Orthodontic labs and practices keep asking us for something that prints jaw models in-house, so they can form aligners over them. I want a filament printer for jaw models in our catalogue, complete with a see-through hood and the cabinet it stands on. Count on 120 a year. It's a middle-of-the-market product: not the cheapest, but we can't be careless with cost.

A normal batch is six full-arch models of about 25 g each, started at closing time and done by morning. Give it at least 200 x 180 mm of usable plate and 90 mm of height. The plate has to carry 0.5 kg, the head should travel at up to 150 mm/s, and an arch should come out within 0.2 mm. It takes 1.75 mm PLA on the 250 g spools we already stock (120 mm across, 45 mm wide), kept under the hood. A power cut mustn't let the plate drop. It runs on 230 V from an ordinary IEC lead, with USB to the lab's computer.

It'll stand in rooms at 15 to 30 °C with plaster dust about, and it gets wiped down with alcohol. With the doors shut it has to fit a space 600 wide, 700 deep and 1300 mm high. The printer itself should stay under 15 kg, so one technician can take it out and service it with hand tools. Hot and moving parts belong behind doors, one button must cut heat and motion, and the cabinet has to lock. Remember who we are: we build lab equipment in small series, there's no money for moulds or dies, and two people do all the assembly.

## Design

The batch sets the pace. Six models at 25 g are 150 g of PLA, or 121 cm³. A 0.4 mm nozzle laying 0.45 x 0.2 mm at 60 mm/s gives 5.4 mm³/s, so about 6.2 hours before travel moves. That fits a night, and nothing exotic is needed. What matters is that the nozzle stays at a steady height and that nothing goes wrong unattended.

**What moves, the models or the nozzle**

A bed that shuttles front to back is the simplest layout. But with its heater and steel sheet the bed weighs about 2 kg, plus up to 0.5 kg of models, and its 220 mm depth plus 220 mm of travel sweeps 440 mm, which needs a deeper frame than a head that moves over a still plate. So the head moves in X and Y at the top of the frame, and the bed only sinks, layer by layer. The bridge with its head comes to about 1.7 kg, whatever is on the plate.

Crossed belts with both motors fixed would take one 225 g motor off the bridge, at the price of long belts and many more idlers. At 150 mm/s that isn't worth it.

The bridge gets a motor and belt at each side. One belt alone would pull 177 mm off the centre and rack the carriages; a cross shaft would cure that, but needs its own bearings and couplings. Each motor gives 0.26 N m on a 20-tooth pulley (40 mm a turn, 6.37 mm radius), so 41 N holding. Accelerating 1.7 kg at 3 m/s² takes 5 N, and the 0.7 kg head takes 2 N from its own like motor. At 16 microsteps, one step is 40/3200 = 0.0125 mm. Belts are set to 12 N a run, which puts 24 N on each motor shaft.

**Keeping the nozzle level**

The X rods span 300 mm between carriages. Motor, feeder and hot end put nearly all of the head's 7 N on the front rod. Taken as hinged at its ends, an 8 mm rod then sags 7 x 300³ / (48 x 205,000 x 201) = 0.10 mm at the middle, and the nozzle, 29 mm further forward, sinks about 0.17 mm. That repeats on every layer, but it would all but close a 0.2 mm first layer at the middle. So the firmware must lower the bed there to match, from heights measured along X, and the first layer has to be tested with that. A 6 mm rod would sag 0.30 mm, more than a layer. The Y rods are 10 mm over 280 mm; with the head at one side a rod carries about 12 N and sags 0.05 mm. All are hardened shaft steel on ball bushings.

Each Y rod sits in two milled 6061 blocks, which are also the hard stops. A dowel in the top rail sets each block's height, so the assemblers needn't measure it. The Y carriages are milled too, because one piece has to place the Y bushing, both X rods and two belts. The X carriage is two printed PETG halves screwed round four bushings.

**A bed that stays up**

The bed hangs forward from two 10 mm rods, 160 mm apart, with one motor and screw between them. Screws at the corners would be stiffer, but would need to be driven together and would close off the front and the spool's side. Loaded, the bed weighs 25 N; taken at the plate's centre, 145 mm ahead of the rods, that is about 3.6 N m on two 55 mm bushings. Adding 0.5 kg at the centre tips the front edge by less than 0.05 mm through the rods, taken as hinged at both ends.

The Tr8x2 screw has a lead angle of atan(2 / (π x 7)) = 5.2°, below the friction angle of about 9° for brass on steel, so the bed holds without power. An 8 mm lead would stand at 20° and could run down. At a cautious 30 % efficiency the motor lifts 2π x 0.26 x 0.3 / 0.002 = 245 N, ten times the need.

The carrier is folded 3 mm 5052 sheet with side lips. The bed plate is 5 mm 6061, skimmed on both faces, on four levelling springs. A steel sheet on a magnet lifts out with the models.

**Melting and feeding**

The feed motor rides on the head. A remote one would save 280 g there, but would push filament through a long springy tube, and arches are full of starts and stops. With 0.4 N m at 5.3 mm, the motor could push 75 N; how much of that the wheel's grip passes on is to be tested. The bought titanium heat break passes 7 W/mK x 3.0 mm² / 2 mm x 170 K = 1.8 W into the finned tube; stainless steel would pass more than twice that. The head housing is ASA, because its air duct ends about 2.5 mm from the heater's boot and PETG would soften too early.

The spool stands at the right of the bed on two rollers. Its PTFE tube bends no tighter than 60 mm, which strains the filament 0.875/60 = 1.5 %. With the head at the rear, the tube arches at about 75 mm radius from a height of 415 mm, so it tops out near 490 mm, under a hood that is 552 mm high inside.

**Frame, hood and cabinet without tooling**

At 120 a year, with no moulds, the frame is one 35 mm aluminium profile, sawn, drilled in jigs and screwed through its own core. The covers are laser-cut 1 mm 5052, powder-coated. Steel covers would weigh nearly three times as much, against a 15 kg limit. Belt grips, the filament guide and the head housing are printed.

The hood is 5 mm toughened glass, since acrylic crazes under alcohol. Its fixed panes are bonded together and into aluminium channels on the cabinet's top. The cabinet is routed and lacquered MDF with a cam lock.

**Power and cables**

Bed 120 W, nozzle 40 W, motors about 38 W, fans and logic 8 W: 206 W from a bought 350 W fanless supply in the base. The stop button drops a relay that feeds motors and heaters; the fans stay on to cool the hot end. The head's loom and the feed tube arch separately from the rear deck. The bridge cable rolls in a loop of about 33 mm radius between two clips that hold its legs about 67 mm apart.

**Building and servicing it**

Base and electrics come first, then the floor and rear wall, then the lift as a unit. The bridge is assembled with its belts on, lowered on to the dowels and bolted; only then is the right carriage clamped to the X rods, so the frame sets the span. Head, wiring and covers follow. For service the glass doors are unclamped with their hinges and the printer is drawn out forwards, with 1.5 mm a side between its panels and the hood's channels.

**Check against the brief**

- Plate and height: met. After the home switches' tolerance, about 231 x 208 mm and 105 mm.
- 0.5 kg on the plate: met on lift force. Play in carrier and bushings is to be tested.
- 150 mm/s: met on paper, at 225 rpm; to be tested for lost steps.
- Arch within 0.2 mm, and a batch overnight: to be tested.
- Spool and filament: met. One 250 g spool holds one batch, not two, and there is no run-out sensor. One must be added ahead of the feeder, as a part-used spool could run dry overnight.
- Power cut: met, the screw holds the bed.
- 230 V and USB: met, with a C14 inlet and a type B socket.
- Space: met, at about 527 x 601 x 1132 mm with the doors shut.
- Printer under 15 kg: not settled, at about 14.7 kg without the spool: frame and covers 7.0, fixed motors, rods and their mounts 2.3, bridge and head 1.7, bed 2.1, electrics 1.0, cables, screws and the rest 0.6. Covers, floor and bottom plate of 1.5 mm would add 0.92 m² x 0.5 mm x 2.68 g/cm³ = 1.2 kg, and at nearly 16 kg lifting it down would be a job for two. The stiffness of the 1 mm sheet has to be tested, and the printer weighed with whatever the door switches, the run-out sensor and the stop button's move add to it, as 0.3 kg is little to spare. If that takes it past 15 kg, the milled mounts must be lightened.
- Room heat and dust: to be tested at 30 °C with the hood shut. The base blower draws through a polyester filter disc under the bottom plate; without it, plaster dust would be blown over the drivers. The disc is changed with the printer drawn out, and the drivers' cooling has to be tested with it.
- Alcohol: the glass is safe; paint and lacquer are to be tested.
- Guarding: missed. Hot and moving parts are behind doors, but only magnets hold these, with no interlock. Each door needs a switch in series with the stop button, so that opening it cuts heat and motion and only a key press starts them again. The keys must move outside the glass for that. Where switches and keys sit, and how their leads unplug when the printer is drawn out, has to be worked out, and loading has to be tried: filament threaded by hand past the opened feed wheel, then fed hot with the doors shut.
- Stop button: missed. It cuts heat and motion, but sits inside the hood, so a door must be opened first. That is the weakest point here. The button must move outside the glass, where it can be reached with the doors shut. Doors take up the whole front, so a place at the side has to be worked out, within the 600 mm, together with the keys.
- Locking cabinet: met, the lock's cam turns 7 mm into the cabinet's side.
- Hand-tool service: met. The belt grips are glued to their belts for zero backlash, but only clamped into their carriages: each Y grip by a set screw, the X grip between the carriage's halves. If they were glued in there too, the old grip would have to be cut out of its carriage for a new belt. Spare belts come with theirs on. The clamped grips are to be tested for backlash.
- No moulds or dies for our own pieces: open until a supplier is found who stocks the frame profile, with its screw lands and M6 core; failing that, the frame must be redrawn round a section that is stocked. Cost: not costed; that has to be done for 120 a year before release.
- Assembly by two people: not shown. The hours that one printer takes have to be worked out and set against 120 a year.

The model that follows doesn't have the door switches or the run-out sensor yet, nor the stop button and keys outside the glass, and I'm holding its release until it does.

design.py (build123d, millimetres) builds the pieces and their assembly, and ends with product, the parts list, where each made piece names the folder of its shop programs. Its other words: bodies: what moves as one, the first standing still; joins: how the copies of a body hold; joints: a tree, each at 0 in the pose drawn; stops: copies that meet at the end of a range; couples: gears, screws, belts and cables; followers: pushed along until they touch; springs: their two ends; cables: drawn only; order: each copy with the way it comes from, and how far; show: about six seconds of the product at work; carries: the load of its use; yearly: how many are made in a year; spec: the ratings, loads, sizes and flows of such a product; drives: what moves each axis; tools: tool points with their payload; unit: two parts of one bought reducer or screw. Part 1 of 4:

FILE: design.py
"""Filament printer for orthodontic jaw models, in its glass hood on its cabinet."""

import math
from collections import namedtuple

from build123d import *


# The printer's sizes count from the middle of its front edge on the cabinet's top: y to the rear, z up.
PX, NX, PY, NY, UP, DOWN = (1, 0, 0), (-1, 0, 0), (0, 1, 0), (0, -1, 0), (0, 0, 1), (0, 0, -1)
SIDES = (-1, 1)
LOW, HIGH = (Align.CENTER, Align.CENTER, Align.MIN), (Align.CENTER, Align.CENTER, Align.MAX)
CUT = Mode.SUBTRACT

# Threads and holes
PITCH = {2: 0.4, 3: 0.5, 4: 0.7, 5: 0.8, 6: 1}
CLEAR = {2: 2.4, 3: 3.4, 4: 4.5, 5: 5.5, 6: 6.6}
SINK = 6.8  # ISO 10642 M3 heads
PEM_HOLE, STUD_HOLE = 4.2, 4  # M3 clinch nuts and standoffs; M4 clinch studs
SEAT = 0.02  # H7 seats over their rod or bushing
LEAD_IN, THREAD_EDGE = 0.5, 0.7
SCREW_BORE = 3.2  # close round an M3 screw
WASHER_T = 0.5  # ISO 7089 M3
POINT = 0.3  # a drill's point, in diameters

# Frame
FRAME_W, FRAME_D = 490, 450
PROFILE, PROFILE_R, PROFILE_WALL = 35, 2, 1.8
LAND_W, LAND_T, WEB, CORE_D = 9, 4, 1.4, 10  # screw lands, diagonal webs and M6 core
SHEET, PLATE = 1, 3
FOOT_D, FOOT_H, FOOT_WEB = 30, 6.5, 2.5
FRAME_Z, FRAME_TOP, CAP_T = FOOT_H + SHEET, 243, 4
OUTER_X = FRAME_W / 2
INNER_X, POST_X = OUTER_X - PROFILE, OUTER_X - PROFILE / 2
FRONT_Y, REAR_Y, WALL_Y = PROFILE / 2, FRAME_D - PROFILE / 2, FRAME_D - PROFILE
LOW_Z, TOP_Z, REAR_RAIL_Z = FRAME_Z + PROFILE / 2, FRAME_TOP - PROFILE / 2, 207
FLOOR_Z = FRAME_Z + PROFILE + SHEET
CROSS_Y = 372.5  # cross rail under the Z axis
RAIL_SCREW_Y, SIDE_SCREW_Y, SILL_SCREW_X = (95, 225, 340), (120, 300), (-90, 90)
POST_SCREW_Z, WALL_SCREW_Z = 125, (80, 150)
ACCESS = 10.5  # the frame screws go in through these holes, which the panels cover
DECK_X, DECK_FRONT, DECK_REAR = 180, 4, 373
HATCH_W, HATCH_D, HATCH_Y = 164, 142, 99
HATCH_WAY = (157, 107)  # bares the controller's screws and plugs, and lets it out tilted
HATCH_SCREWS = [(s * 70, HATCH_Y + e * 60) for s in SIDES for e in SIDES]
KEYS_W, KEYS_D, KEYS_T, KEYS_AT, KEY_PITCH = 100, 34, 1, (142, 43), 18
KEY_TAIL = (105, 50)
BUTTON_AT, BUTTON_D, BUTTON_L = (-104, 46), 12, 21  # the stop button
DOWEL_D, DOWEL_L, DOWEL_OUT, DOWEL_Y, DOWEL_SLOT = 4, 8, 2.5, (72, 367.5), 5  # the four Y blocks sit on these
PIN_PRESS = 0.02  # reamed under an ISO 2338 m6 pin

# Cable ways: each passes its lead's plug, and the split grommets go in after the leads
WAY_D, GROMMET_HOLE, GLAND_D, GLAND_HOLE, CORD_HOLE = 20, 16, 16, 16.3, 12.7
GLAND_SLOT = 10  # the loom comes with its glands on, and slips in from the side
WAY_X = {"left": -168, "bed": -120, "usb": -60, "loom": 58, "right": 110, "mains": 150}
LOOM_X, TUBE_X = 35, 126
BED_WAY, BRIDGE_WAY, TUBE_WAY, MOTOR_WAY_Z = (-127, 135), (-199, 176), (TUBE_X, 157.5), 181
Z_SWITCH_WAY = (-36, 298)

# Electrics in the base
BOARD_W, BOARD_D, BOARD_T, BOARD_AT, STANDOFF_H = 160, 100, 1.6, (0, 95), 8
BOARD_HOLES = [(s * 75, e * 45) for s in SIDES for e in SIDES] + [(-33.5, 45), (28, 33)]
BOARD_Z = FOOT_H + STANDOFF_H
SOCKETS = {"bridge": (-61, 43), "y left": (-44.5, 43), "y right": (-22.5, 43), "z motor": (-8, 43), "loom": (20, 43), "bed": (60, 43), "bed sensor": (44, 43),
           "supply": (73, -15), "fan": (-74, 0), "y home": (-74, -9), "z home": (-74, -18), "usb": (-74, -30), "stop": (30, -43), "keys": (50, -43)}
DRIVERS_AT, BUZZER_AT = [(-58 + 18.5 * k, 24) for k in range(5)], (20, -25)
LOOM_PINS = ["+24H", "+24H", "HEAT", "HEAT", "PART", "SINK", "NTC", "GND", "E_1B", "E_1A", "E_2A", "E_2B", "+24V", "GND"]
SUPPLY_W, SUPPLY_L, SUPPLY_H, SUPPLY_AT = 62, 220, 31, (166, 190)
SUPPLY_HOLES = [(s * 23, e * 85) for s in SIDES for e in SIDES]
BASE_FAN, BASE_FAN_T, BASE_FAN_PITCH, BASE_FAN_AT = 40, 20, 35, (-104, 113)  # it blows along the row of drivers
FILTER_D, FILTER_T = 40, 3  # covers its inlet from below, between the heads of its screws
AIR_OUT_AT, VENT_W, VENT_PITCH = (102, 119), 3.5, 6
EARTH_AT, BOND_AT = (135, 432), (85, 432)  # studs for the mains earth, and for the wires to the coated panels
FLOOR_BOND, WALL_BOND, BACK_BOND = (BOND_AT[0], 403), (BOND_AT[0], 60), (BOND_AT[0], 85)
INLET_AT, INLET_CUT, INLET_PITCH = (WAY_X["mains"], 48), (28, 48), 40  # IEC 60320 C14 with fuse and switch
USB_AT, USB_CUT, USB_PITCH = (WAY_X["usb"], LOW_Z), (13, 12), 29  # USB type B

# NEMA 17 motors and GT2 belts
NEMA, NEMA_PITCH, PILOT_D, PILOT_H, SHAFT_D, SHAFT_L, FLAT = 42.3, 31, 22, 2, 5, 24, 2
MOTOR_L, FEED_MOTOR_L, LEAD_UP = 34, 40, 3.5
NEMA_HOLES = [(s * NEMA_PITCH / 2, e * NEMA_PITCH / 2) for s in SIDES for e in SIDES]
TEETH, BELT_PITCH, BELT_W, BELT_T, PULLEY_R, PULLEY_D = 20, 2, 6, 0.6, 6.1, 16
IDLER_D, IDLER_W, SLEEVE_W = 18, 8.6, 9.6
PULLEY_SET_Z = 7  # the set screw, from the middle of the teeth
BELT_RATIO = 360 / (TEETH * BELT_PITCH)
GRIP_L, GRIP_W, GRIP_H, GRIP_R, GRIP_OFF, GRIP_PLAY, GRIP_SLOT = 16, 8, 8.4, 2, 6, 0.2, 0.85
SWITCH_PITCH, SWITCH_T, SWITCH_REACH, SWITCH_CURL, SWITCH_PINS = 6.5, 5.8, 10.6, 5, 5.1  # D2F-01L3 microswitch
SWITCH_PIVOT, SWITCH_SWING = (-5.5, 5.6), 21
SWITCH_STOP = 6.8  # a hard stop leaves the lever this high over its screws; every switch trips before, between 9.7 and 7.3
HOME = 4  # bridge and head stand this far off their stops

# Y axis
Y_TRAVEL, Y_ROD_D, Y_ROD_X, Y_ROD_Z, ROD_SEAT = 220, 10, 197, 229, 13
Y_BELT_X, Y_BELT_Z, Y_IDLER_Y, Y_MOTOR_Y = 177, 221, 18, 388
BRIDGE_Y, CARRIAGE_L, CARRIAGE_H, CARRIAGE_X = 329, 60, 25, 150
BLOCK_X, BLOCK_Z, BLOCK_END = 187, 217, 412
REAR_STOP = BRIDGE_Y + HOME + CARRIAGE_L / 2
FRONT_STOP = REAR_STOP - CARRIAGE_L - Y_TRAVEL
EAR_X, EAR_Y, EAR_T = 171, 28, 8
FRONT_BOLT_Y, REAR_BOLT_Y = (FRONT_Y, 55), (383.5, 395.5)
MOTOR_Z = BLOCK_Z - PLATE
Y_PLATE_SCREWS = [(26, e * 13) for e in SIDES]  # from the motor's axis, outward and along y
X_TENSION, Y_TENSION, Y_SWITCH_Z = 1.5, 3, 236
X_IDLER_OUT = 0.5  # the X idler's plate slides only so far outward, which keeps the flanges off the carriage's fork
Y_BUSH = (Y_ROD_D, 19, 55)  # LM10LUU
CARRIAGE_IN, CARRIAGE_OUT = CARRIAGE_X - Y_BELT_X, INNER_X - 1 - Y_BELT_X
PLATE_OUT = CARRIAGE_OUT - 2  # the motors' plates pass the dowels
CARRIAGE_SCREWS = [(a, e * 25.5) for a in (-20, 1) for e in SIDES]
CHANNEL_W, CHANNEL_H, FORK_W, GRIP_Y = 4, 8.5, 20, 20
X_SWITCH_AT = (CARRIAGE_IN + SWITCH_STOP, 16)  # on the left carriage's front face
CLIP_Y, CLIP_EAR, CLIP_OFF, CLIP_Z = 37, (12, 42), 8, 4.1  # the bridge cable's clip, under an ear of the X motor's plate

# X axis and head; the head's sizes count from the middle of its carriage
X_ROD_D, X_ROD_Y, X_ROD_Z, X_ROD_SEAT, X_PULLEY_X = 8, 18, 236, 18, 176
X_BUSH, X_BUSH_X = (X_ROD_D, 15, 24), 18  # LM8UU
HALF_L, HALF_FRONT, HALF_REAR, HALF_H, HALF_GAP = 66, -33, 28, 10, 0.2
HEAD_X = CARRIAGE_X - HALF_L / 2 - HOME
HALF_SCREW_X, HALF_POCKET, INSERT_AT = (-28, -14, 14, 28), 3.5, (17, 5)
FEEDER_LEFT, FEEDER_RIGHT, FEEDER_LOW, FEEDER_TOP, FEEDER_T, FEEDER_D = -22, 24, -17, 53, 4, 22
FEED_Z, FEED_D, FEED_L, FEED_ROOT, FEED_GROOVE_Z, FEED_SET_Z = 32, 12, 12, 10.6, 3, 9  # MK7 drive wheel
FILAMENT_D, FILAMENT_Y = 1.75, -47
FILAMENT_X = FEED_ROOT / 2 + 0.85
PINCH_AT = (FILAMENT_X + FILAMENT_D / 2 + 5, FEED_Z)  # the 623 bearing
PIVOT_AT, PIVOT_D, LEVER_T, LEVER_PLAY, LEVER_FACE, LEVER_OPENS = (19.5, 22.5), 5, 6, 0.1, 20.5, 4
PINCH_SPACER = 2
LEVER_Y = HALF_FRONT - FEEDER_T - LEVER_PLAY
ROD_AT = (LEVER_Y - LEVER_T / 2, 48)
BOSS_LEFT, BOSS_RIGHT, BOSS_LOW, THROAT, RIB_H = -11, 12.2, 11, 13, 21
FEED_SPRING = {"wire": 0.7, "outer": 5.5, "active_coils": 5, "free_length": 12.8, "fitted_length": 10}
NOZZLE_Z, NOZZLE_CONE, NOZZLE_HEX, NOZZLE_AF, NOZZLE_THREAD, NOZZLE_BORE, MELT_D = -35.9, 2, 3, 7, 7, 0.4, 2  # M6 nozzle
HEATER_LEFT, HEATER_RIGHT, HEATER_D, HEATER_H = -9, 12.5, 16, 11.5
CARTRIDGE_X, SENSOR_X, CARTRIDGE_Z = 7.8, -6, 6.8  # 6 x 20 heater and 3 mm thermistor
BREAK_LOW, BREAK_NECK, BREAK_HIGH, NECK_D, BREAK_NUT = 5, 2, 14, 2.8, 3  # M6 heat break
FIN_D, FIN_T, FIN_GAP, FINS, FIN_CORE, LINER_D = 19, 1, 1.5, 10, 9, 4
SPIGOT_D, SPIGOT_L, NOSE_D, NOSE_TOP, FUNNEL_D = 8, 10, 5.4, 26.3, 4.6
CLAMP_Z, VEE_BELOW, VEE_POINT_R, VEE_ROOT_R = 16, 0.2, 2.5, 2.9  # the hot end's screw, and the groove that it enters
HEATER_Z = NOZZLE_Z + NOZZLE_CONE + NOZZLE_HEX + 0.5
BREAK_Z = NOZZLE_Z + NOZZLE_CONE + NOZZLE_HEX + NOZZLE_THREAD
FIN_Z = BREAK_Z + BREAK_LOW + BREAK_NECK + BREAK_NUT
FIN_L = BOSS_LOW - FIN_Z
HOUSING_LEFT, HOUSING_RIGHT, HOUSING_FRONT, HOUSING_LOW, HOOD_W, HOUSING_WALL = -19, 22, -68.5, -25, 32, 2
HOUSING_SCREWS = [(-5, 19), (-5, 47)]
HEAD_FAN, HEAD_FAN_T, PART_FAN_T, HEAD_FAN_PITCH, HEAD_FAN_AT = 30, 7, 10, 24, (-52, 0)
TAB_L, TAB_LEAN = 14, 45  # the idler lever's thumb tab
POST_T, POST_LOW, POST_TOP, POST_OUT, POST_GLAND = 2, 14, 58, -51, (-39, 0)
POST_SCREWS = [(-45, FEED_Z + e * 5) for e in SIDES]
HEAD_BOARD_W, HEAD_BOARD_H, HEAD_BOARD_AT, HEAD_STANDOFF = 46, 32, (5, 31), 6
HEAD_BOARD_HOLES = [(-19, 12), (19, -12)]
HEAD_SOCKETS = {"loom": (5, 10), "motor": (14, -2), "heater": (-15, -11), "sensor": (-5, -11), "sink fan": (-15, 0), "part fan": (-5, 0)}

# Z axis and bed
Z_ROD_D, Z_ROD_X, Z_Y, Z_LEAD, Z_RISE = 10, 80, 330, 2, 100
Z_FOOT_T, Z_FOOT_X, Z_FOOT_FRONT, Z_FOOT_SCREW_X = 8, 92, -22, (-30, 30)
Z_BUSH, Z_FLANGE, Z_FLANGE_T, Z_FLANGE_PCD = (Z_ROD_D, 19, 55), 30, 6, 29  # LMK10LUU
BACKING_W, BACKING_T = 36, 5
NUT_FLANGE, NUT_PCD, NUT_D = 22, 16, 10.2  # Tr8x2 nut
CARRIER_Z, LIP_H, LIP_W, BEND_R, CARRIER_REAR = 66, 16, 176, 4, 352
Z_TOP_Z = CARRIER_Z - Z_FLANGE_T + Z_BUSH[2] + Z_RISE
Z_TOP_W, Z_TOP_FRONT, Z_TOP_LEG, Z_TOP_SCREW_X = 276, 318, 20, (-110, 0, 110)
Z_DROP = CARRIER_Z - Z_FLANGE_T - FLOOR_Z - Z_FOOT_T
Z_SWITCH_X, Z_SWITCH_Z = -56, 6
STRIKER_AT, STRIKER_L = (Z_SWITCH_X + SWITCH_CURL, Z_Y + Z_FOOT_FRONT - SWITCH_T / 2), 10  # sets where the bed trips its switch
BED_W, BED_D, BED_Y, BED_TOP, BED_T, MAGNET_T, BUILD_T = 250, 220, 185, 100, 5, 1.2, 0.8
BED_Z = BED_TOP - BUILD_T - MAGNET_T - BED_T
LEVEL_AT = [(s * 109, e * 94) for s in SIDES for e in SIDES]
BED_SPRING = {"wire": 1.8, "outer": 16, "active_coils": 6, "free_length": 30, "fitted_length": BED_Z - CARRIER_Z - PLATE}
BED_CLIP_AT = (-111, 306)  # leads the bed's cable between the backing plate and the levelling spring
BED_PINS, BED_PIN_D, BED_PIN_L, BED_PIN_OUT = [(s * 100, 105) for s in SIDES], 3, 6, 0.8  # behind the nozzle's reach
SHEET_TAB_X, SHEET_TAB_W, SHEET_TAB_L = 95, 30, 12
JAW_W, JAW_D, JAW_BASE, JAW_GUM, JAW_TOOTH = 60, 54, 9, 7, 7
JAWS_AT = [(x, y) for y in (107, 190) for x in (-62, 0, 62)]

# Filament supply
SPOOL_D, SPOOL_W, SPOOL_AT = 120, 45, (162, 198)
STAND_W, STAND_L, STAND_T, CHEEK_T = 70, 144, 4, 8
ROLLER_D, ROLLER_Y, ROLLER_Z, SHOULDER_D, SHOULDER_L = 12, 42, 11.5, 8, 1
JOURNAL_D, BEARING_D, JOURNAL_L = 6, 13, 5  # 686 ball bearing
STAND_SCREW_Y = 63
SPOOL_Z = FLOOR_Z + ROLLER_Z + math.sqrt(((SPOOL_D + ROLLER_D) / 2) ** 2 - ROLLER_Y**2)
GUIDE_AT, GUIDE_TILT, GUIDE_L, GUIDE_T, GUIDE_H, GUIDE_SCREWS = (TUBE_X, 141), 22, 78, 6, 27, (26, 70)
COUPLING_D, COUPLING_L, COUPLING_H, COUPLING_TILT, PEDESTAL_W = 10, 8, 16, 25, 16
TUBE_R = 60  # the feed tube's least radius, which strains the filament 1.5 %

# Cabinet and hood
CAB_W, CAB_H, CAB_FRONT, CAB_REAR, PLINTH_H, PLINTH_IN = 516, 575, -90, 510, 35, 19
BOARD, BACK_T, REBATE, DOOR_GAP = 18, 9, 6, 3.5
CASE_FRONT = CAB_FRONT + BOARD + DOOR_GAP
CASE_D, CASE_H = CAB_REAR - CASE_FRONT, CAB_H - PLINTH_H - 2 * (BOARD - REBATE)
CASE_Z = (CAB_H + PLINTH_H) / 2
PLINTH_X, PLINTH_Y = CAB_W / 2 - PLINTH_IN - BOARD / 2, CASE_D / 2 - 13
PLINTH_SCREWS = [(s * PLINTH_X, e * 170) for s in SIDES for e in SIDES] + [(s * 140, e * PLINTH_Y) for s in SIDES for e in SIDES]
LOCK_AT, LOCK_D = (217, 527 - CASE_Z), 18
CATCH_AT, CATCH_D, CATCH_L, CATCH_PLATE = ((CAB_W - BOARD) / 2, 140), 9, 12, 1.6  # the door's magnetic catch
BUTT_Z, BUTT_L, BUTT_T, BUTT_SCREW = (-170, 170), 60, 1.6, (12, 20)
BUTT_AXIS = (-CAB_W / 2 - 3, CASE_FRONT - DOOR_GAP / 2)
GLASS_W, GLASS_T, HOOD_H, PANE_FRONT, PANE_REAR = 510, 5, 557, -63, 500
PANE_D, PANE_X, PANE_Y = PANE_REAR - GLASS_T - PANE_FRONT, (GLASS_W - GLASS_T) / 2, PANE_REAR - GLASS_T / 2
U_SIZE, U_WALL, STRIP_T, U_SCREWS = 10, 1.5, 2.5, (-225, -75, 75, 225)  # the channels that the hood stands in
HINGE_X, HINGE_Y, HINGE_Z, HINGE_H = GLASS_W / 2 + 4, PANE_FRONT - 8, (82, 470), 20
DOOR_OPEN = {-1: 118, 1: 104}
PANE_W, PANE_GAP, KNOB_AT = 249, 3, (32, 14)
PLUG_NOTCH = (-90, 190, 100)  # in the rear pane, for the mains and USB plugs
STOP_X, STOP_D, STOP_H, STOP_PEG = 33, 8, 6, (4, 10)
NYLON_T, STRIKE_T, STRIKE_W, STRIKE_L = 0.8, 1, 12, 16
STOP_Y = HINGE_Y + GLASS_T - 2 + NYLON_T + STRIKE_T + STOP_D / 2


# ---------------------------------------------------------------- features

# A drilled hole: mouth, direction, drill, full depth; then its thread, the countersink or lead-in across, and its reamed size.
Bore = namedtuple("Bore", "at along d depth tap thread sink ream", defaults=(0, 0, 0, 0))


def tapped(at, along, size, thread, depth=None, sink=0):
    return Bore(at, along, size - PITCH[size], depth or thread + 4 * PITCH[size], size, thread, sink)


def reamed(at, along, d, depth):
    return Bore(at, along, d - 0.25, depth, sink=d + 2 * LEAD_IN, ream=d + SEAT)


def pin_seat(at, along, d, depth):
    return Bore(at, along, d - 0.2, depth, sink=d + 0.6, ream=d - PIN_PRESS)


def about(origin, bores, side=1):
    """Holes counted from a piece's own origin; mirrored for the left side."""
    flip = lambda p: (side * p[0], p[1], p[2])
    return [b._replace(at=flip(tuple(Vector(b.at) - Vector(origin))), along=flip(b.along)) for b in bores]


def aim(at, along):
    """The place of a screw, or of a hole, that goes in along that direction."""
    return Location(Plane(origin=at, x_dir=PY if abs(along[0]) > 0.9 else PX, z_dir=-Vector(along)))


def turned(outline, plane=Plane.XZ):
    """Revolves an outline of (radius, z) about z."""
    with BuildSketch(plane) as section:
        Polygon(*outline, align=None)
    return Solid.revolve(section.sketch.face(), 360, Axis.Z)


def drill(bores):
    tools = []
    for b in bores:
        r = (b.tap or b.ream or b.d) / 2
        mouth = [(b.sink / 2, 0), (r, r - b.sink / 2)] if b.sink else [(r, 0)]
        full = b.thread if b.tap else b.depth - 0.5 if b.ream else b.depth
        step = [(r, -full), (b.d / 2, -full)] if r > b.d / 2 else []
        tools.append(aim(b.at, b.along) * turned([(0, 0), *mouth, *step, (b.d / 2, -b.depth), (0, -b.depth - POINT * b.d)]))
    add(tools, mode=CUT)


def circles(points, d, mode=CUT):
    with Locations(*points):
        Circle(d / 2, mode=mode)


def rectangle(x0, x1, y0, y1, r=0, mode=Mode.ADD):
    with Locations(((x0 + x1) / 2, (y0 + y1) / 2)):
        RectangleRounded(abs(x1 - x0), abs(y1 - y0), r, mode=mode) if r else Rectangle(abs(x1 - x0), abs(y1 - y0), mode=mode)


def block(x0, x1, y0, y1, z0, z1, mode=Mode.ADD):
    with Locations(((x0 + x1) / 2, (y0 + y1) / 2, (z0 + z1) / 2)):
        Box(abs(x1 - x0), abs(y1 - y0), abs(z1 - z0), mode=mode)


def barrel(d, z0, z1, mode=Mode.ADD, at=(0, 0)):
    with Locations((*at, (z0 + z1) / 2)):
        Cylinder(d / 2, abs(z1 - z0), mode=mode)


def pin(d, at, along, length, mode=Mode.ADD):
    with Locations(aim(at, along)):
        Cylinder(d / 2, length, align=HIGH, mode=mode)


def hexagon(af, z0, z1, mode=Mode.ADD, at=(0, 0)):
    with BuildSketch(Plane.XY.offset(z0)) as section:
        with Locations(at):
            RegularPolygon(af / 2, 6, major_radius=False)
    extrude(section.sketch, z1 - z0, mode=mode)


def shifted(points, by):
    return [(x + by[0], y + by[1]) for x, y in points]


def round_corners(sketch, points, r):
    fillet([sketch.vertices().sort_by_distance((*p, 0))[0] for p in points], r)


# ---------------------------------------------------------------- frame

def profile_section():
    """Smooth 35 x 35 extrusion: a screw land behind each face, an M6 core on four diagonal webs."""
    with BuildSketch() as section:
        RectangleRounded(PROFILE, PROFILE, PROFILE_R)
        Rectangle(PROFILE - 2 * PROFILE_WALL, PROFILE - 2 * PROFILE_WALL, mode=CUT)
        with PolarLocations((PROFILE - LAND_T) / 2, 4):
            Rectangle(LAND_T, LAND_W)
        for angle in (45, -45):
            Rectangle((PROFILE - PROFILE_WALL) * math.sqrt(2) - WEB, WEB, rotation=angle)
        Circle(CORE_D / 2)
        Circle((6 - PITCH[6]) / 2, mode=CUT)
    return section.sketch


def land(at, along, size=3):
    """A thread through the land of the face that lies against that direction."""
    return tapped(tuple(Vector(at) - Vector(along) * PROFILE / 2), along, size, LAND_T + 2 * PITCH[size], LAND_T + 3.5)


def across(at, along, d):
    return Bore(tuple(Vector(at) - Vector(along) * PROFILE / 2), along, d, PROFILE + 1)


def core(at, along, thread=14):
    return tapped(at, along, 6, thread)


def bolt_way(at, along, size):
    """The head passes the near wall and the core, and bears on the land of the far wall."""
    way = across(at, along, CLEAR[size])
    return [way._replace(d=ACCESS, depth=PROFILE - LAND_T - 4), way]


FRONT_POST_HOLES = [core((0, 0, FRAME_Z), UP, 10), *bolt_way((0, 0, LOW_Z), NX, 6), *bolt_way((0, 0, TOP_Z), NX, 5), land((0, 0, POST_SCREW_Z), NX)]
REAR_POST_HOLES = [core((0, 0, FRAME_Z), UP, 10), *bolt_way((0, 0, REAR_RAIL_Z), NX, 6), land((0, 0, POST_SCREW_Z), NX),
                   *bolt_way((0, 0, LOW_Z), NY, 6), *bolt_way((0, 0, TOP_Z), NY, 6), *[land((0, 0, z), way) for z in WALL_SCREW_Z for way in (PY, NY)]]
END_THREADS = [core((s * INNER_X, 0, 0), (-s, 0, 0)) for s in SIDES]
SILL_HOLES = [*END_THREADS, *[land((x, 0, 0), UP) for x in SILL_SCREW_X]]
CROSS_RAIL_HOLES = [*SILL_HOLES, *[across((x, 0, 0), PY, WAY_D) for x in WAY_X.values()], *[land((x, 0, 0), DOWN, 4) for x in Z_FOOT_SCREW_X]]
REAR_RAIL_HOLES = [*END_THREADS, across((LOOM_X, 0, 0), DOWN, WAY_D), across((TUBE_X, 0, 0), DOWN, WAY_D), *[land((x, 0, 0), PY, 4) for x in Z_TOP_SCREW_X]]
SIDE_RAIL_HOLES = [core((0, WALL_Y, 0), NY), *[land((0, y, 0), way) for y in RAIL_SCREW_Y for way in (UP, DOWN)], *[land((0, y, 0), NX) for y in SIDE_SCREW_Y]]
LOW_RAIL_HOLES = [*SIDE_RAIL_HOLES, *bolt_way((0, CROSS_Y, 0), NX, 6)]
TOP_RAIL_HOLES = [*SIDE_RAIL_HOLES, *[hole for y in (FRONT_BOLT_Y[1], *REAR_BOLT_Y) for hole in bolt_way((0, y, 0), NX, 5)],
                  *[pin_seat((-PROFILE / 2, y, 0), PX, DOWEL_D, DOWEL_L - 1) for y in DOWEL_Y]]
POST_SPAN, CROSS_SPAN, SIDE_SPAN = ("Z", FRAME_Z, FRAME_TOP), ("X", -INNER_X, INNER_X), ("Y", PROFILE, WALL_Y)


def member(span, holes):
    axis, start, end = span
    with BuildPart() as part:
        extrude({"X": Plane.YZ, "Y": Plane.ZX, "Z": Plane.XY}[axis].offset(start) * profile_section(), end - start)
        drill(holes)
    return part.part


def make_front_post():
    return member(POST_SPAN, FRONT_POST_HOLES)


def make_left_rear_post():
    return member(POST_SPAN, about((0, 0, 0), REAR_POST_HOLES, -1))


def make_right_rear_post():
    return member(POST_SPAN, REAR_POST_HOLES)


def make_sill():
    return member(CROSS_SPAN, SILL_HOLES)


def make_cross_rail():
    return member(CROSS_SPAN, CROSS_RAIL_HOLES)


def make_rear_rail():
    return member(CROSS_SPAN, REAR_RAIL_HOLES)


def make_low_rail():
    return member(SIDE_SPAN, LOW_RAIL_HOLES)


def make_top_rail():
    return member(SIDE_SPAN, TOP_RAIL_HOLES)


# ---------------------------------------------------------------- panels

POSTS = [(s * POST_X, y) for y in (FRONT_Y, REAR_Y) for s in SIDES]
RAIL_SCREWS = [(s * POST_X, y) for s in SIDES for y in RAIL_SCREW_Y]
BOTTOM_SCREWS = RAIL_SCREWS + [(x, y) for y in (FRONT_Y, CROSS_Y) for x in SILL_SCREW_X]
SIDE_SCREWS = [(y, POST_SCREW_Z) for y in (FRONT_Y, REAR_Y)] + [(y, z) for z in (LOW_Z, TOP_Z) for y in SIDE_SCREW_Y]
WALL_SCREWS = [(s * POST_X, z) for s in SIDES for z in WALL_SCREW_Z]
BASE_FAN_SCREWS = shifted([(s * BASE_FAN_PITCH / 2, -s * BASE_FAN_PITCH / 2) for s in SIDES], BASE_FAN_AT)
STAND_SCREWS = shifted([(0, e * STAND_SCREW_Y) for e in SIDES], SPOOL_AT)
GUIDE_HOLES = shifted([(l * math.cos(math.radians(GUIDE_TILT)), l * math.sin(math.radians(GUIDE_TILT))) for l in GUIDE_SCREWS], GUIDE_AT)
INLET_SCREWS = shifted([(s * INLET_PITCH / 2, 0) for s in SIDES], INLET_AT)
USB_SCREWS = shifted([(s * USB_PITCH / 2, 0) for s in SIDES], USB_AT)
WALL_WAYS = [(s * Y_BELT_X, MOTOR_WAY_Z) for s in SIDES] + [BRIDGE_WAY, TUBE_WAY]


def post_notches(ys):
    for x, y in POSTS:
        if y in ys:
            with Locations((x, y)):
                RectangleRounded(PROFILE + 1, PROFILE + 1, 1, mode=CUT)


def make_bottom_plate():
    with BuildPart() as part:
        with BuildSketch():
            rectangle(-OUTER_X + 1, OUTER_X - 1, 1, FRAME_D - 1, PROFILE_R)
            circles(POSTS, CLEAR[6])
            circles(BOTTOM_SCREWS + BASE_FAN_SCREWS + shifted(SUPPLY_HOLES, SUPPLY_AT), CLEAR[3])
            circles(shifted(BOARD_HOLES, BOARD_AT), PEM_HOLE)
            circles([EARTH_AT, BOND_AT], STUD_HOLE)
            for k, length in zip(range(-2, 3), (16, 26, 29, 26, 16)):  # the fan's inlet
                with Locations((BASE_FAN_AT[0], BASE_FAN_AT[1] + VENT_PITCH * k)):
                    SlotOverall(length, VENT_W, mode=CUT)
            with Locations(AIR_OUT_AT), GridLocations(0, VENT_PITCH, 1, 7):  # its outlet
                SlotOverall(36, VENT_W, mode=CUT)
        extrude(amount=SHEET)
    return part.part


def make_floor():
    with BuildPart() as part:
        with BuildSketch():
            rectangle(-OUTER_X, OUTER_X, PROFILE_R, WALL_Y)
            post_notches([FRONT_Y])
            with Locations((0, HATCH_Y)):
                RectangleRounded(*HATCH_WAY, 2, mode=CUT)
            rectangle(-22.5, 22.5, Z_Y - 27, Z_Y + 22.5, 2, CUT)  # the Z motor hangs through
            circles(RAIL_SCREWS, CLEAR[3])
            circles([(x, CROSS_Y) for x in Z_FOOT_SCREW_X], CLEAR[4])
            circles(HATCH_SCREWS + STAND_SCREWS, PEM_HOLE)
            circles([Z_SWITCH_WAY], GROMMET_HOLE)
            circles([FLOOR_BOND], STUD_HOLE)
            circles([BUTTON_AT], BUTTON_D + 0.2)
            with Locations(KEY_TAIL):
                SlotOverall(22, 4, mode=CUT)
        extrude(amount=SHEET)
    return part.part


def make_hatch():
    with BuildPart() as part:
        with BuildSketch():
            RectangleRounded(HATCH_W, HATCH_D, 4)
            circles(shifted(HATCH_SCREWS, (0, -HATCH_Y)), CLEAR[3])
            with Locations(*shifted([BUZZER_AT], (BOARD_AT[0], BOARD_AT[1] - HATCH_Y))), PolarLocations(4, 6):  # over the buzzer
                Circle(1, mode=CUT)
        extrude(amount=SHEET)
    return part.part


def make_rear_wall():
    with BuildPart() as part:
        with BuildSketch():
            rectangle(-OUTER_X, OUTER_X, FLOOR_Z, FRAME_TOP)
            for s in SIDES:
                rectangle(s * (INNER_X - 0.5), s * (OUTER_X + 2), FRAME_TOP - PROFILE - 0.5, FRAME_TOP + 2, 1, CUT)
            circles(WALL_SCREWS, CLEAR[3])
            circles([(x, REAR_RAIL_Z) for x in Z_TOP_SCREW_X], CLEAR[4])
            circles(GUIDE_HOLES, PEM_HOLE)
            circles(WALL_WAYS, GROMMET_HOLE)
            circles([BED_WAY], CORD_HOLE)
            circles([WALL_BOND], STUD_HOLE)
        extrude(amount=SHEET)
    return part.part


def make_back_panel():
    """Closes the cable duct, and carries the mains inlet and the USB socket"""
    with BuildPart() as part:
        with BuildSketch():
            rectangle(-OUTER_X + PROFILE_R, OUTER_X - PROFILE_R, FRAME_Z, FRAME_TOP, PROFILE_R)
            circles(WALL_SCREWS + INLET_SCREWS + USB_SCREWS, CLEAR[3])
            circles([BACK_BOND], STUD_HOLE)
            for at, size in ((INLET_AT, INLET_CUT), (USB_AT, USB_CUT)):
                with Locations(at):
                    RectangleRounded(*size, 1, mode=CUT)
            with Locations((-50, 160)), GridLocations(10, 0, 16, 1):
                SlotOverall(36, 3.5, rotation=90, mode=CUT)
        extrude(amount=SHEET)
    return part.part


def make_side_panel():
    with BuildPart() as part:
        with BuildSketch():
            rectangle(PROFILE_R, FRAME_D - PROFILE_R, FRAME_Z, FRAME_TOP, PROFILE_R)
            circles(SIDE_SCREWS, CLEAR[3])
        extrude(amount=SHEET)
    return part.part


def make_deck():
    with BuildPart() as part:
        with BuildSketch():
            rectangle(-OUTER_X, OUTER_X, DECK_FRONT, FRAME_D)
            rectangle(-DECK_X, DECK_X, -10, DECK_REAR, 4, CUT)
            post_notches([FRONT_Y, REAR_Y])
            circles(RAIL_SCREWS, CLEAR[3])
            circles([(LOOM_X, REAR_Y)], GLAND_HOLE)
            rectangle(LOOM_X - GLAND_SLOT / 2, LOOM_X + GLAND_SLOT / 2, REAR_Y, FRAME_D, mode=CUT)
            circles([(TUBE_X, REAR_Y)], GROMMET_HOLE)
        extrude(amount=SHEET)
    return part.part


# ---------------------------------------------------------------- Y axis and bridge

EAR_Z = Y_BELT_Z + SLEEVE_W / 2
FRONT_BLOCK_HOLES = [reamed((Y_ROD_X, FRONT_STOP, Y_ROD_Z), NY, Y_ROD_D, ROD_SEAT + 1), tapped((Y_ROD_X, FRONT_STOP - 8, FRAME_TOP), DOWN, 3, 11, 12.5),
                     tapped((Y_BELT_X, Y_IDLER_Y, EAR_Z), UP, 3, EAR_T + 1, EAR_T + 1.5), *[tapped((INNER_X, y, TOP_Z), NX, 5, 10) for y in FRONT_BOLT_Y]]
REAR_BLOCK_HOLES = [reamed((Y_ROD_X, REAR_STOP, Y_ROD_Z), PY, Y_ROD_D, ROD_SEAT + 1), tapped((Y_ROD_X, REAR_STOP + 8, FRAME_TOP), DOWN, 3, 11, 12.5),
                    *[tapped((Y_BELT_X + a, Y_MOTOR_Y + y, BLOCK_Z), UP, 3, 6) for a, y in Y_PLATE_SCREWS], *[tapped((INNER_X, y, TOP_Z), NX, 5, 10) for y in REAR_BOLT_Y]]
Y_SWITCH_HOLES = [tapped((BLOCK_X, REAR_STOP + SWITCH_STOP, Y_SWITCH_Z + e * SWITCH_PITCH / 2), PX, 2, 5, 6) for e in SIDES]  # in the left block
FRONT_BLOCK_ORIGIN, REAR_BLOCK_ORIGIN = (Y_ROD_X, FRONT_STOP, Y_ROD_Z), (Y_ROD_X, REAR_STOP, Y_ROD_Z)  # the mouth of the rod's seat


DOWEL_SLOT_X, DOWEL_SLOT_H = INNER_X - DOWEL_OUT + 1, TOP_Z + DOWEL_D / 2 - BLOCK_Z


def dowel_slot(y):
    """Open below; its flat end lies on the rail's dowel, and sets the rod's height"""
    with BuildSketch(Plane.XY.offset(BLOCK_Z - Y_ROD_Z)) as plan:
        with Locations((DOWEL_SLOT_X + DOWEL_SLOT - Y_ROD_X, y)):
            SlotCenterToCenter(2 * DOWEL_SLOT, DOWEL_SLOT)
    extrude(plan.sketch, DOWEL_SLOT_H, mode=CUT)


def front_block_plan(ear=True):
    with BuildSketch() as plan:
        with Locations((-Y_ROD_X, -FRONT_STOP)):
            rectangle(BLOCK_X, INNER_X, DECK_FRONT, FRONT_STOP)
            if ear:
                rectangle(EAR_X, BLOCK_X, DECK_FRONT, EAR_Y)
        if ear:
            round_corners(plan, shifted([(EAR_X, DECK_FRONT), (EAR_X, EAR_Y), (BLOCK_X, EAR_Y)], (-Y_ROD_X, -FRONT_STOP)), 5.5)
    return plan.sketch


def front_block(side):
    """Seat and front stop of a Y rod, bracket between post and rail; the belt's idler hangs under its ear."""
    with BuildPart() as part:
        extrude(Pos(Z=BLOCK_Z - Y_ROD_Z) * front_block_plan(False), FRAME_TOP - BLOCK_Z)
        extrude(Pos(Z=EAR_Z - Y_ROD_Z) * front_block_plan(), EAR_T)
        dowel_slot(DOWEL_Y[0] - FRONT_STOP)
        drill(about(FRONT_BLOCK_ORIGIN, FRONT_BLOCK_HOLES))
        if side < 0:
            mirror(about=Plane.YZ, mode=Mode.REPLACE)
    return part.part


def rear_block(side):
    """Seat and rear stop of a Y rod; the motor's plate is screwed under it, and the left one carries the home switch."""
    with BuildPart() as part:
        block(BLOCK_X - Y_ROD_X, INNER_X - Y_ROD_X, 0, BLOCK_END - REAR_STOP, BLOCK_Z - Y_ROD_Z, FRAME_TOP - Y_ROD_Z)
        dowel_slot(DOWEL_Y[1] - REAR_STOP)
        drill(about(REAR_BLOCK_ORIGIN, REAR_BLOCK_HOLES + Y_SWITCH_HOLES * (side < 0)))
        if side < 0:
            mirror(about=Plane.YZ, mode=Mode.REPLACE)
    return part.part


def make_left_front_block():
    return front_block(-1)


def make_right_front_block():
    return front_block(1)


def make_left_rear_block():
    return rear_block(-1)


def make_right_rear_block():
    return rear_block(1)


def motor_sinks(x=0):
    return [Bore((x + a, b, PLATE), DOWN, CLEAR[3], PLATE + 1, sink=SINK) for a, b in NEMA_HOLES]


def through(points, size, t):
    return [tapped((*p, t), DOWN, size, t + 2 * PITCH[size]) for p in points]


Y_PLATE_HOLES = motor_sinks()
X_PULLEY_OFF = X_PULLEY_X - Y_BELT_X
X_PLATE_HOLES = [*motor_sinks(X_PULLEY_OFF), *through([(0, CLIP_Y)], 3, PLATE)]


def make_y_motor_plate():
    """The slots let it slide to tension the belt."""
    with BuildPart() as part:
        with BuildSketch():
            rectangle(-21.5, PLATE_OUT, -21.5, 21.5, 2)
            Circle(PILOT_D / 2 + 0.15, mode=CUT)
            with Locations(*Y_PLATE_SCREWS):
                SlotCenterToCenter(2 * Y_TENSION, CLEAR[3], rotation=90, mode=CUT)
        extrude(amount=PLATE)
        drill(Y_PLATE_HOLES)
    return part.part


def carriage_plate(bore, outward=X_TENSION):
    """Closes a Y carriage's belt channels; the slots let it slide to tension the X belt."""
    with BuildSketch() as plan:
        rectangle(CARRIAGE_IN, PLATE_OUT, -CARRIAGE_L / 2, CARRIAGE_L / 2, 2)
        circles([(X_PULLEY_OFF, 0)], bore)
        with Locations(*shifted(CARRIAGE_SCREWS, ((X_TENSION - outward) / 2, 0))):
            SlotCenterToCenter(X_TENSION + outward, CLEAR[3], mode=CUT)
    return plan.sketch


def make_x_motor_plate():
    with BuildPart() as part:
        with BuildSketch() as plan:
            add(carriage_plate(PILOT_D + 0.3))
            rectangle(-CLIP_EAR[0] / 2, CLIP_EAR[0] / 2, CARRIAGE_L / 2, CLIP_EAR[1])
            round_corners(plan, [(s * CLIP_EAR[0] / 2, y) for s in SIDES for y in (CARRIAGE_L / 2, CLIP_EAR[1])], 2)
        extrude(amount=PLATE)
        drill(X_PLATE_HOLES)
    return part.part


def make_x_idler_plate():
    with BuildPart() as part:
        extrude(carriage_plate(CLEAR[3], X_IDLER_OUT), PLATE)
    return part.part


BUSH_AT = (Y_ROD_X - Y_BELT_X, Y_ROD_Z - BLOCK_Z)
X_SET_AT = (CARRIAGE_IN + X_ROD_SEAT - 5, X_ROD_Z - BLOCK_Z)
X_SWITCH_SCREWS = shifted([(0, e * SWITCH_PITCH / 2) for e in SIDES], X_SWITCH_AT)
CARRIAGE_HOLES = [*[tapped((*p, 0), UP, 3, 6) for p in CARRIAGE_SCREWS],
                  reamed((BUSH_AT[0], -CARRIAGE_L / 2, BUSH_AT[1]), PY, Y_BUSH[1], CARRIAGE_L + 2),
                  tapped((BUSH_AT[0], 0, CARRIAGE_H), DOWN, 3, 5),
                  *[reamed((CARRIAGE_IN, e * X_ROD_Y, X_SET_AT[1]), PX, X_ROD_D, X_ROD_SEAT + 1) for e in SIDES],
                  *[tapped((X_SET_AT[0], e * CARRIAGE_L / 2, X_SET_AT[1]), (0, -e, 0), 3, 10, 11.5) for e in SIDES],
                  *[tapped((a, CARRIAGE_L / 2, z), NY, 2, 5, 6.3) for a, z in X_SWITCH_SCREWS],
                  Bore((CARRIAGE_IN, GRIP_Y, CHANNEL_H / 2), PX, CLEAR[3], 11), tapped((CARRIAGE_IN + 11, GRIP_Y, CHANNEL_H / 2), PX, 3, 6)]  # the grip's set screw


def y_carriage_plan():
    with BuildSketch() as plan:
        rectangle(CARRIAGE_IN, CARRIAGE_OUT, -CARRIAGE_L / 2, CARRIAGE_L / 2, 1)
        with Locations((X_PULLEY_OFF - 20, 0)):
            SlotCenterToCenter(40, FORK_W, mode=CUT)
    return plan.sketch


def make_y_carriage():
    """Holds a long ball bushing and, in the prongs of its fork, the two X rods; the Y belt runs in channels underneath."""
    with BuildPart() as part:
        extrude(y_carriage_plan(), CARRIAGE_H)
        with BuildSketch():
            with Locations(*[(s * GRIP_OFF, 0) for s in SIDES]):
                Rectangle(CHANNEL_W, CARRIAGE_L)
            with Locations((-GRIP_OFF - GRIP_PLAY / 2, GRIP_Y)):  # the set screw holds the grip against the far wall
                RectangleRounded(GRIP_W + GRIP_PLAY, GRIP_L + GRIP_PLAY, GRIP_R)
        extrude(amount=CHANNEL_H, mode=CUT)
        drill(CARRIAGE_HOLES)
    return part.part


def make_belt_grip():
    """Takes every tooth along its length, edgewise; epoxy fills the play of its slot, and its carriage clamps it, so that the axis has no backlash"""
    land = GRIP_OFF - PULLEY_R + 0.04
    with BuildPart() as part:
        with BuildSketch():
            RectangleRounded(GRIP_W, GRIP_L, GRIP_R)
        extrude(amount=GRIP_H)
        with BuildSketch():
            rectangle(land - GRIP_SLOT, land, -GRIP_L / 2, GRIP_L / 2)
            with Locations((0.25, 0)), GridLocations(0, BELT_PITCH, 1, int(GRIP_L / BELT_PITCH) + 1):
                RectangleRounded(1, 1.2, 0.45)
        extrude(amount=GRIP_H - 1.1, mode=CUT)
    return part.part


SPACER_D, SPACER_EDGE, SPACER_L = 8, 0.3, X_ROD_Z - SLEEVE_W / 2 - BLOCK_Z


def make_idler_spacer():
    with BuildPart() as part:
        barrel(SPACER_D, 0, SPACER_L)
        chamfer(part.edges().filter_by(GeomType.CIRCLE), SPACER_EDGE)
        barrel(SCREW_BORE, 0, SPACER_L, CUT)
    return part.part


X_ROD_L, Y_ROD_L, Z_ROD_L = 2 * (CARRIAGE_X + X_ROD_SEAT), REAR_STOP - FRONT_STOP + 2 * ROD_SEAT, Z_TOP_Z - FLOOR_Z
Z_ROD_HOLES = [tapped((0, 0, Z_ROD_L), DOWN, 4, 10)]


def rod(d, length, holes=()):
    with BuildPart() as part:
        barrel(d, 0, length)
        chamfer(part.edges().filter_by(GeomType.CIRCLE), LEAD_IN)
        if holes:
            drill(holes)
    return part.part


def make_x_rod():
    return rod(X_ROD_D, X_ROD_L)


def make_y_rod():
    return rod(Y_ROD_D, Y_ROD_L)


def make_z_rod():
    return rod(Z_ROD_D, Z_ROD_L, Z_ROD_HOLES)


# ---------------------------------------------------------------- head

def make_carriage_half():
    """Two of these close round four ball bushings and the belt's grip."""
    with BuildPart() as part:
        with BuildSketch(Plane.XY.offset(HALF_GAP)):
            rectangle(-HALF_L / 2, HALF_L / 2, HALF_FRONT, HALF_REAR, 1)
            circles([(x, 0) for x in HALF_SCREW_X], CLEAR[3])
        extrude(amount=HALF_H - HALF_GAP)
        for e in SIDES:
            pin(X_ROD_D + 2, (-HALF_L / 2, e * X_ROD_Y, 0), PX, HALF_L, CUT)
            block(-HALF_L / 2, HALF_L / 2, e * (GRIP_OFF - 1.5), e * (GRIP_OFF + 2), 0, BELT_W / 2 + 1, CUT)
            for s in SIDES:
                pin(X_BUSH[1], (s * X_BUSH_X - X_BUSH[2] / 2 - 0.1, e * X_ROD_Y, 0), PX, X_BUSH[2] + 0.2, CUT)
                pin(4, (s * INSERT_AT[0], HALF_FRONT, INSERT_AT[1]), PY, 6, CUT)
        block(-GRIP_L / 2 - 0.1, GRIP_L / 2 + 0.1, -GRIP_OFF - GRIP_W / 2 - 0.1, -GRIP_OFF + GRIP_W / 2 + 0.1, 0, GRIP_H / 2, CUT)
        for x in HALF_SCREW_X:
            hexagon(5.8, HALF_H - HALF_POCKET, HALF_H, CUT, (x, 0))
    return part.part


FEEDER_FACE, FEEDER_FRONT = HALF_FRONT - FEEDER_T, HALF_FRONT - FEEDER_D
FEEDER_SCREWS = shifted(NEMA_HOLES, (0, FEED_Z)) + [(s * INSERT_AT[0], e * INSERT_AT[1]) for s in SIDES for e in SIDES]
RECESS_D, RECESS, HUB_HOLE = 6.2, 2, THROAT - 0.5
PILOT_SEAT = (PILOT_D + 0.1, PILOT_H + 0.2)  # NEMA 17
FEEDER_PLATE_HOLES = [*[Bore((x, FEEDER_FACE, z), PY, CLEAR[3], FEEDER_T + 1) for x, z in FEEDER_SCREWS],
                      *[tapped((x, FEEDER_FRONT, z), PY, 3, 8) for x, z in HOUSING_SCREWS], tapped((PIVOT_AT[0], HALF_FRONT, PIVOT_AT[1]), NY, 3, FEEDER_T + 1)]
FEEDER_SIDE_HOLES = [reamed((FILAMENT_X, FILAMENT_Y, BOSS_LOW), UP, SPIGOT_D, SPIGOT_L + 1),
                     tapped((FILAMENT_X, FILAMENT_Y, FEEDER_TOP), DOWN, 5, 6, 8.5),
                     Bore((FILAMENT_X, FILAMENT_Y, FEEDER_TOP - 9), DOWN, MELT_D, 7), Bore((FILAMENT_X, FILAMENT_Y, BOSS_LOW + SPIGOT_L + 1), UP, NOSE_D + 0.1, 5),
                     tapped((FILAMENT_X, FEEDER_FRONT, CLAMP_Z), PY, 3, 5.5, 7), tapped((BOSS_RIGHT, *ROD_AT), NX, 3, 8),
                     *[tapped((FEEDER_LEFT, y, z), PX, 3, 7) for y, z in POST_SCREWS]]


def feeder_plan():
    with BuildSketch() as plan:
        rectangle(FEEDER_LEFT, FEEDER_RIGHT, FEEDER_LOW, FEEDER_TOP, 1)
    return plan.sketch


def feeder_rib():
    """The raised part: inlet above the wheel, hot end's seat below it, and the cable post's pad."""
    rib = [(BOSS_LEFT, FEED_Z + e * RIB_H / 2) for e in SIDES]
    with BuildSketch() as plan:
        rectangle(BOSS_LEFT, BOSS_RIGHT, BOSS_LOW, FEEDER_TOP)
        rectangle(FEEDER_LEFT, BOSS_LEFT, rib[0][1], rib[1][1])
        with Locations((10, FEED_Z)):
            SlotCenterToCenter(20, THROAT, mode=CUT)
        round_corners(plan, rib, 3.5)
        chamfer(plan.vertices().sort_by_distance((BOSS_RIGHT, FEED_Z - THROAT / 2, 0))[0], 2)
    return plan.sketch

def make_feeder_body():
    """Ties the motor, the carriage and the hot end together, and leads the filament past the feed wheel."""
    back = Plane.XZ.offset(-HALF_FRONT)
    with BuildPart() as part:
        extrude(back * feeder_plan(), FEEDER_T)
        extrude(back * feeder_rib(), FEEDER_D)
        pin(PILOT_SEAT[0], (0, HALF_FRONT, FEED_Z), NY, PILOT_SEAT[1], CUT)
        pin(HUB_HOLE, (0, HALF_FRONT, FEED_Z), NY, FEEDER_T, CUT)
        for x, z in FEEDER_SCREWS:
            pin(RECESS_D, (x, FEEDER_FACE, z), PY, RECESS, CUT)
        drill(FEEDER_PLATE_HOLES + FEEDER_SIDE_HOLES)
    return part.part


LEVER_PINCH = (PINCH_AT[0] - PIVOT_AT[0], PINCH_AT[1] - PIVOT_AT[1])
LEVER_HOLES = [Bore((0, 0, LEVER_T), DOWN, PIVOT_D - 0.2, LEVER_T + 2, sink=PIVOT_D + 0.6, ream=PIVOT_D), *through([LEVER_PINCH], 3, LEVER_T)]
LEVER_ROD_HOLE = [Bore((LEVER_FACE - PIVOT_AT[0], ROD_AT[1] - PIVOT_AT[1], LEVER_T / 2), NX, 3.7, 8)]


def lever_plan():
    face, top = LEVER_FACE - PIVOT_AT[0], FEEDER_TOP - PIVOT_AT[1]
    with BuildSketch() as plan:
        with Locations((LEVER_PINCH[0] / 2, LEVER_PINCH[1] / 2)):
            SlotCenterToCenter(math.hypot(*LEVER_PINCH), 8, rotation=math.degrees(math.atan2(LEVER_PINCH[1], LEVER_PINCH[0])))
        rectangle(face - 6, face, 0, top)
        with Locations(Location((face - 3, top), TAB_LEAN)), Locations((TAB_L / 2, 0)):
            SlotCenterToCenter(TAB_L, 6)
        inside = [v for v in plan.vertices() if (2 < v.Y < 15 and abs(abs(v.X - face + 3) - 3) < 0.01) or (v.Y > 15 and abs(v.X - face) < 0.01)]
        fillet(inside, 3.2)
    return plan.sketch


def make_idler_lever():
    """Presses the filament on the feed wheel through a ball bearing; a thumb on its tab opens the nip."""
    with BuildPart() as part:
        extrude(lever_plan(), LEVER_T)
        drill(LEVER_HOLES + LEVER_ROD_HOLE)
    return part.part


BUSH_L, BUSH_HEAD = LEVER_T + 2 * LEVER_PLAY, 2.5
PIVOT_BUSH = [(PIVOT_D / 2 - 0.32, 0), (PIVOT_D / 2 - 0.02, 0.3), (PIVOT_D / 2 - 0.02, BUSH_L), (3.5, BUSH_L), (3.5, BUSH_L + BUSH_HEAD)]


def make_pivot_bush():
    with BuildPart() as part:
        add(turned([(SCREW_BORE / 2, 0), *PIVOT_BUSH, (SCREW_BORE / 2, BUSH_L + BUSH_HEAD)]))
    return part.part


TUBE_L, TUBE_THREAD, LINER_BORE, LINER_TOP = NOSE_TOP - FIN_Z, BREAK_HIGH - BREAK_NUT + 1.5, LINER_D + 0.1, FIN_L + 2
TUBE_HOLE = tapped((0, 0, 0), UP, 6, TUBE_THREAD, TUBE_THREAD + 2)
VEE_Z, FUNNEL_ANGLE = CLAMP_Z - VEE_BELOW - FIN_Z, 60
FUNNEL_L = FUNNEL_D / 2 / math.tan(math.radians(FUNNEL_ANGLE / 2))


def make_finned_tube():
    """The screw's cone bears on the groove's upper flank, and draws the top fin up against the feeder; the funnel catches the filament under the feed wheel."""
    with BuildPart() as part:
        barrel(FIN_CORE, 0, FIN_L)
        for k in range(FINS):
            z = k * (FIN_T + FIN_GAP)
            barrel(FIN_D, z, z + FIN_T if k < FINS - 1 else FIN_L)
        barrel(SPIGOT_D - SEAT, FIN_L, FIN_L + SPIGOT_L)
        chamfer(part.edges().sort_by(Axis.Z)[-1], LEAD_IN)
        barrel(NOSE_D, FIN_L, TUBE_L)
        add(turned([(r, VEE_Z + e * (r - VEE_POINT_R)) for e in SIDES for r in (VEE_ROOT_R, SPIGOT_D / 2)[::e]]), mode=CUT)
        barrel(LINER_BORE, 0, LINER_TOP, CUT)
        barrel(MELT_D, 0, TUBE_L, CUT)
        add(turned([(0, TUBE_L), (FUNNEL_D / 2, TUBE_L), (0, TUBE_L - FUNNEL_L)]), mode=CUT)
        drill([TUBE_HOLE])
    return part.part


HEATER_HOLES = [Bore((CARTRIDGE_X, HEATER_D / 2, CARTRIDGE_Z), NY, 5.8, HEATER_D + 2, ream=6 + SEAT), Bore((SENSOR_X, HEATER_D / 2, CARTRIDGE_Z), NY, 3.1, HEATER_D + 1),
                tapped((0, 0, 0), UP, 6, HEATER_H + 2), tapped((CARTRIDGE_X, 0, 0), UP, 3, 5.5, 7), tapped((SENSOR_X, 0, 0), UP, 3, 6.5, 7.4)]


def make_heater_block():
    with BuildPart() as part:
        with BuildSketch():
            rectangle(HEATER_LEFT, HEATER_RIGHT, -HEATER_D / 2, HEATER_D / 2, 1)
        extrude(amount=HEATER_H)
        drill(HEATER_HOLES)
    return part.part


HEAD_FAN_SCREWS = shifted([(s * HEAD_FAN_PITCH / 2, e * HEAD_FAN_PITCH / 2) for s in SIDES for e in SIDES], HEAD_FAN_AT)
PART_FAN_SCREWS = shifted([(s * HEAD_FAN_PITCH / 2, s * HEAD_FAN_PITCH / 2) for s in SIDES], HEAD_FAN_AT)
AIR_LEFT, AIR_RIGHT, AIR_LOW, AIR_TOP, BAFFLE_X = -13, FILAMENT_X + FIN_D / 2 + 0.5, FIN_Z + 0.7, BOSS_LOW + 0.2, (2, 9.5)
DUCT_OUTSIDE = [(-29, -15), (-29, -22.6), (-15.6, -32.8), (-6.5, -34.7), (-6.5, -29), (-10.3, -27.3), (-16, -21.6), (-16, -15)]
DUCT_INSIDE, DUCT_Y_SPAN = [(-27.8, -15), (-27.8, -22), (-15.1, -31.6), (-6.5, -33.4), (-6.5, -30.3), (-11, -28.3), (-20.2, -19.1), (-20.2, -15)], (-57, -42)
DUCT_GABLE = 3.6  # its roof is pitched, to print without a bridge
DUCT_RIDGE = [(x + 0.43 * (u - x), z + 0.43 * (w - z)) for (x, z), (u, w) in zip(DUCT_INSIDE, reversed(DUCT_INSIDE))]
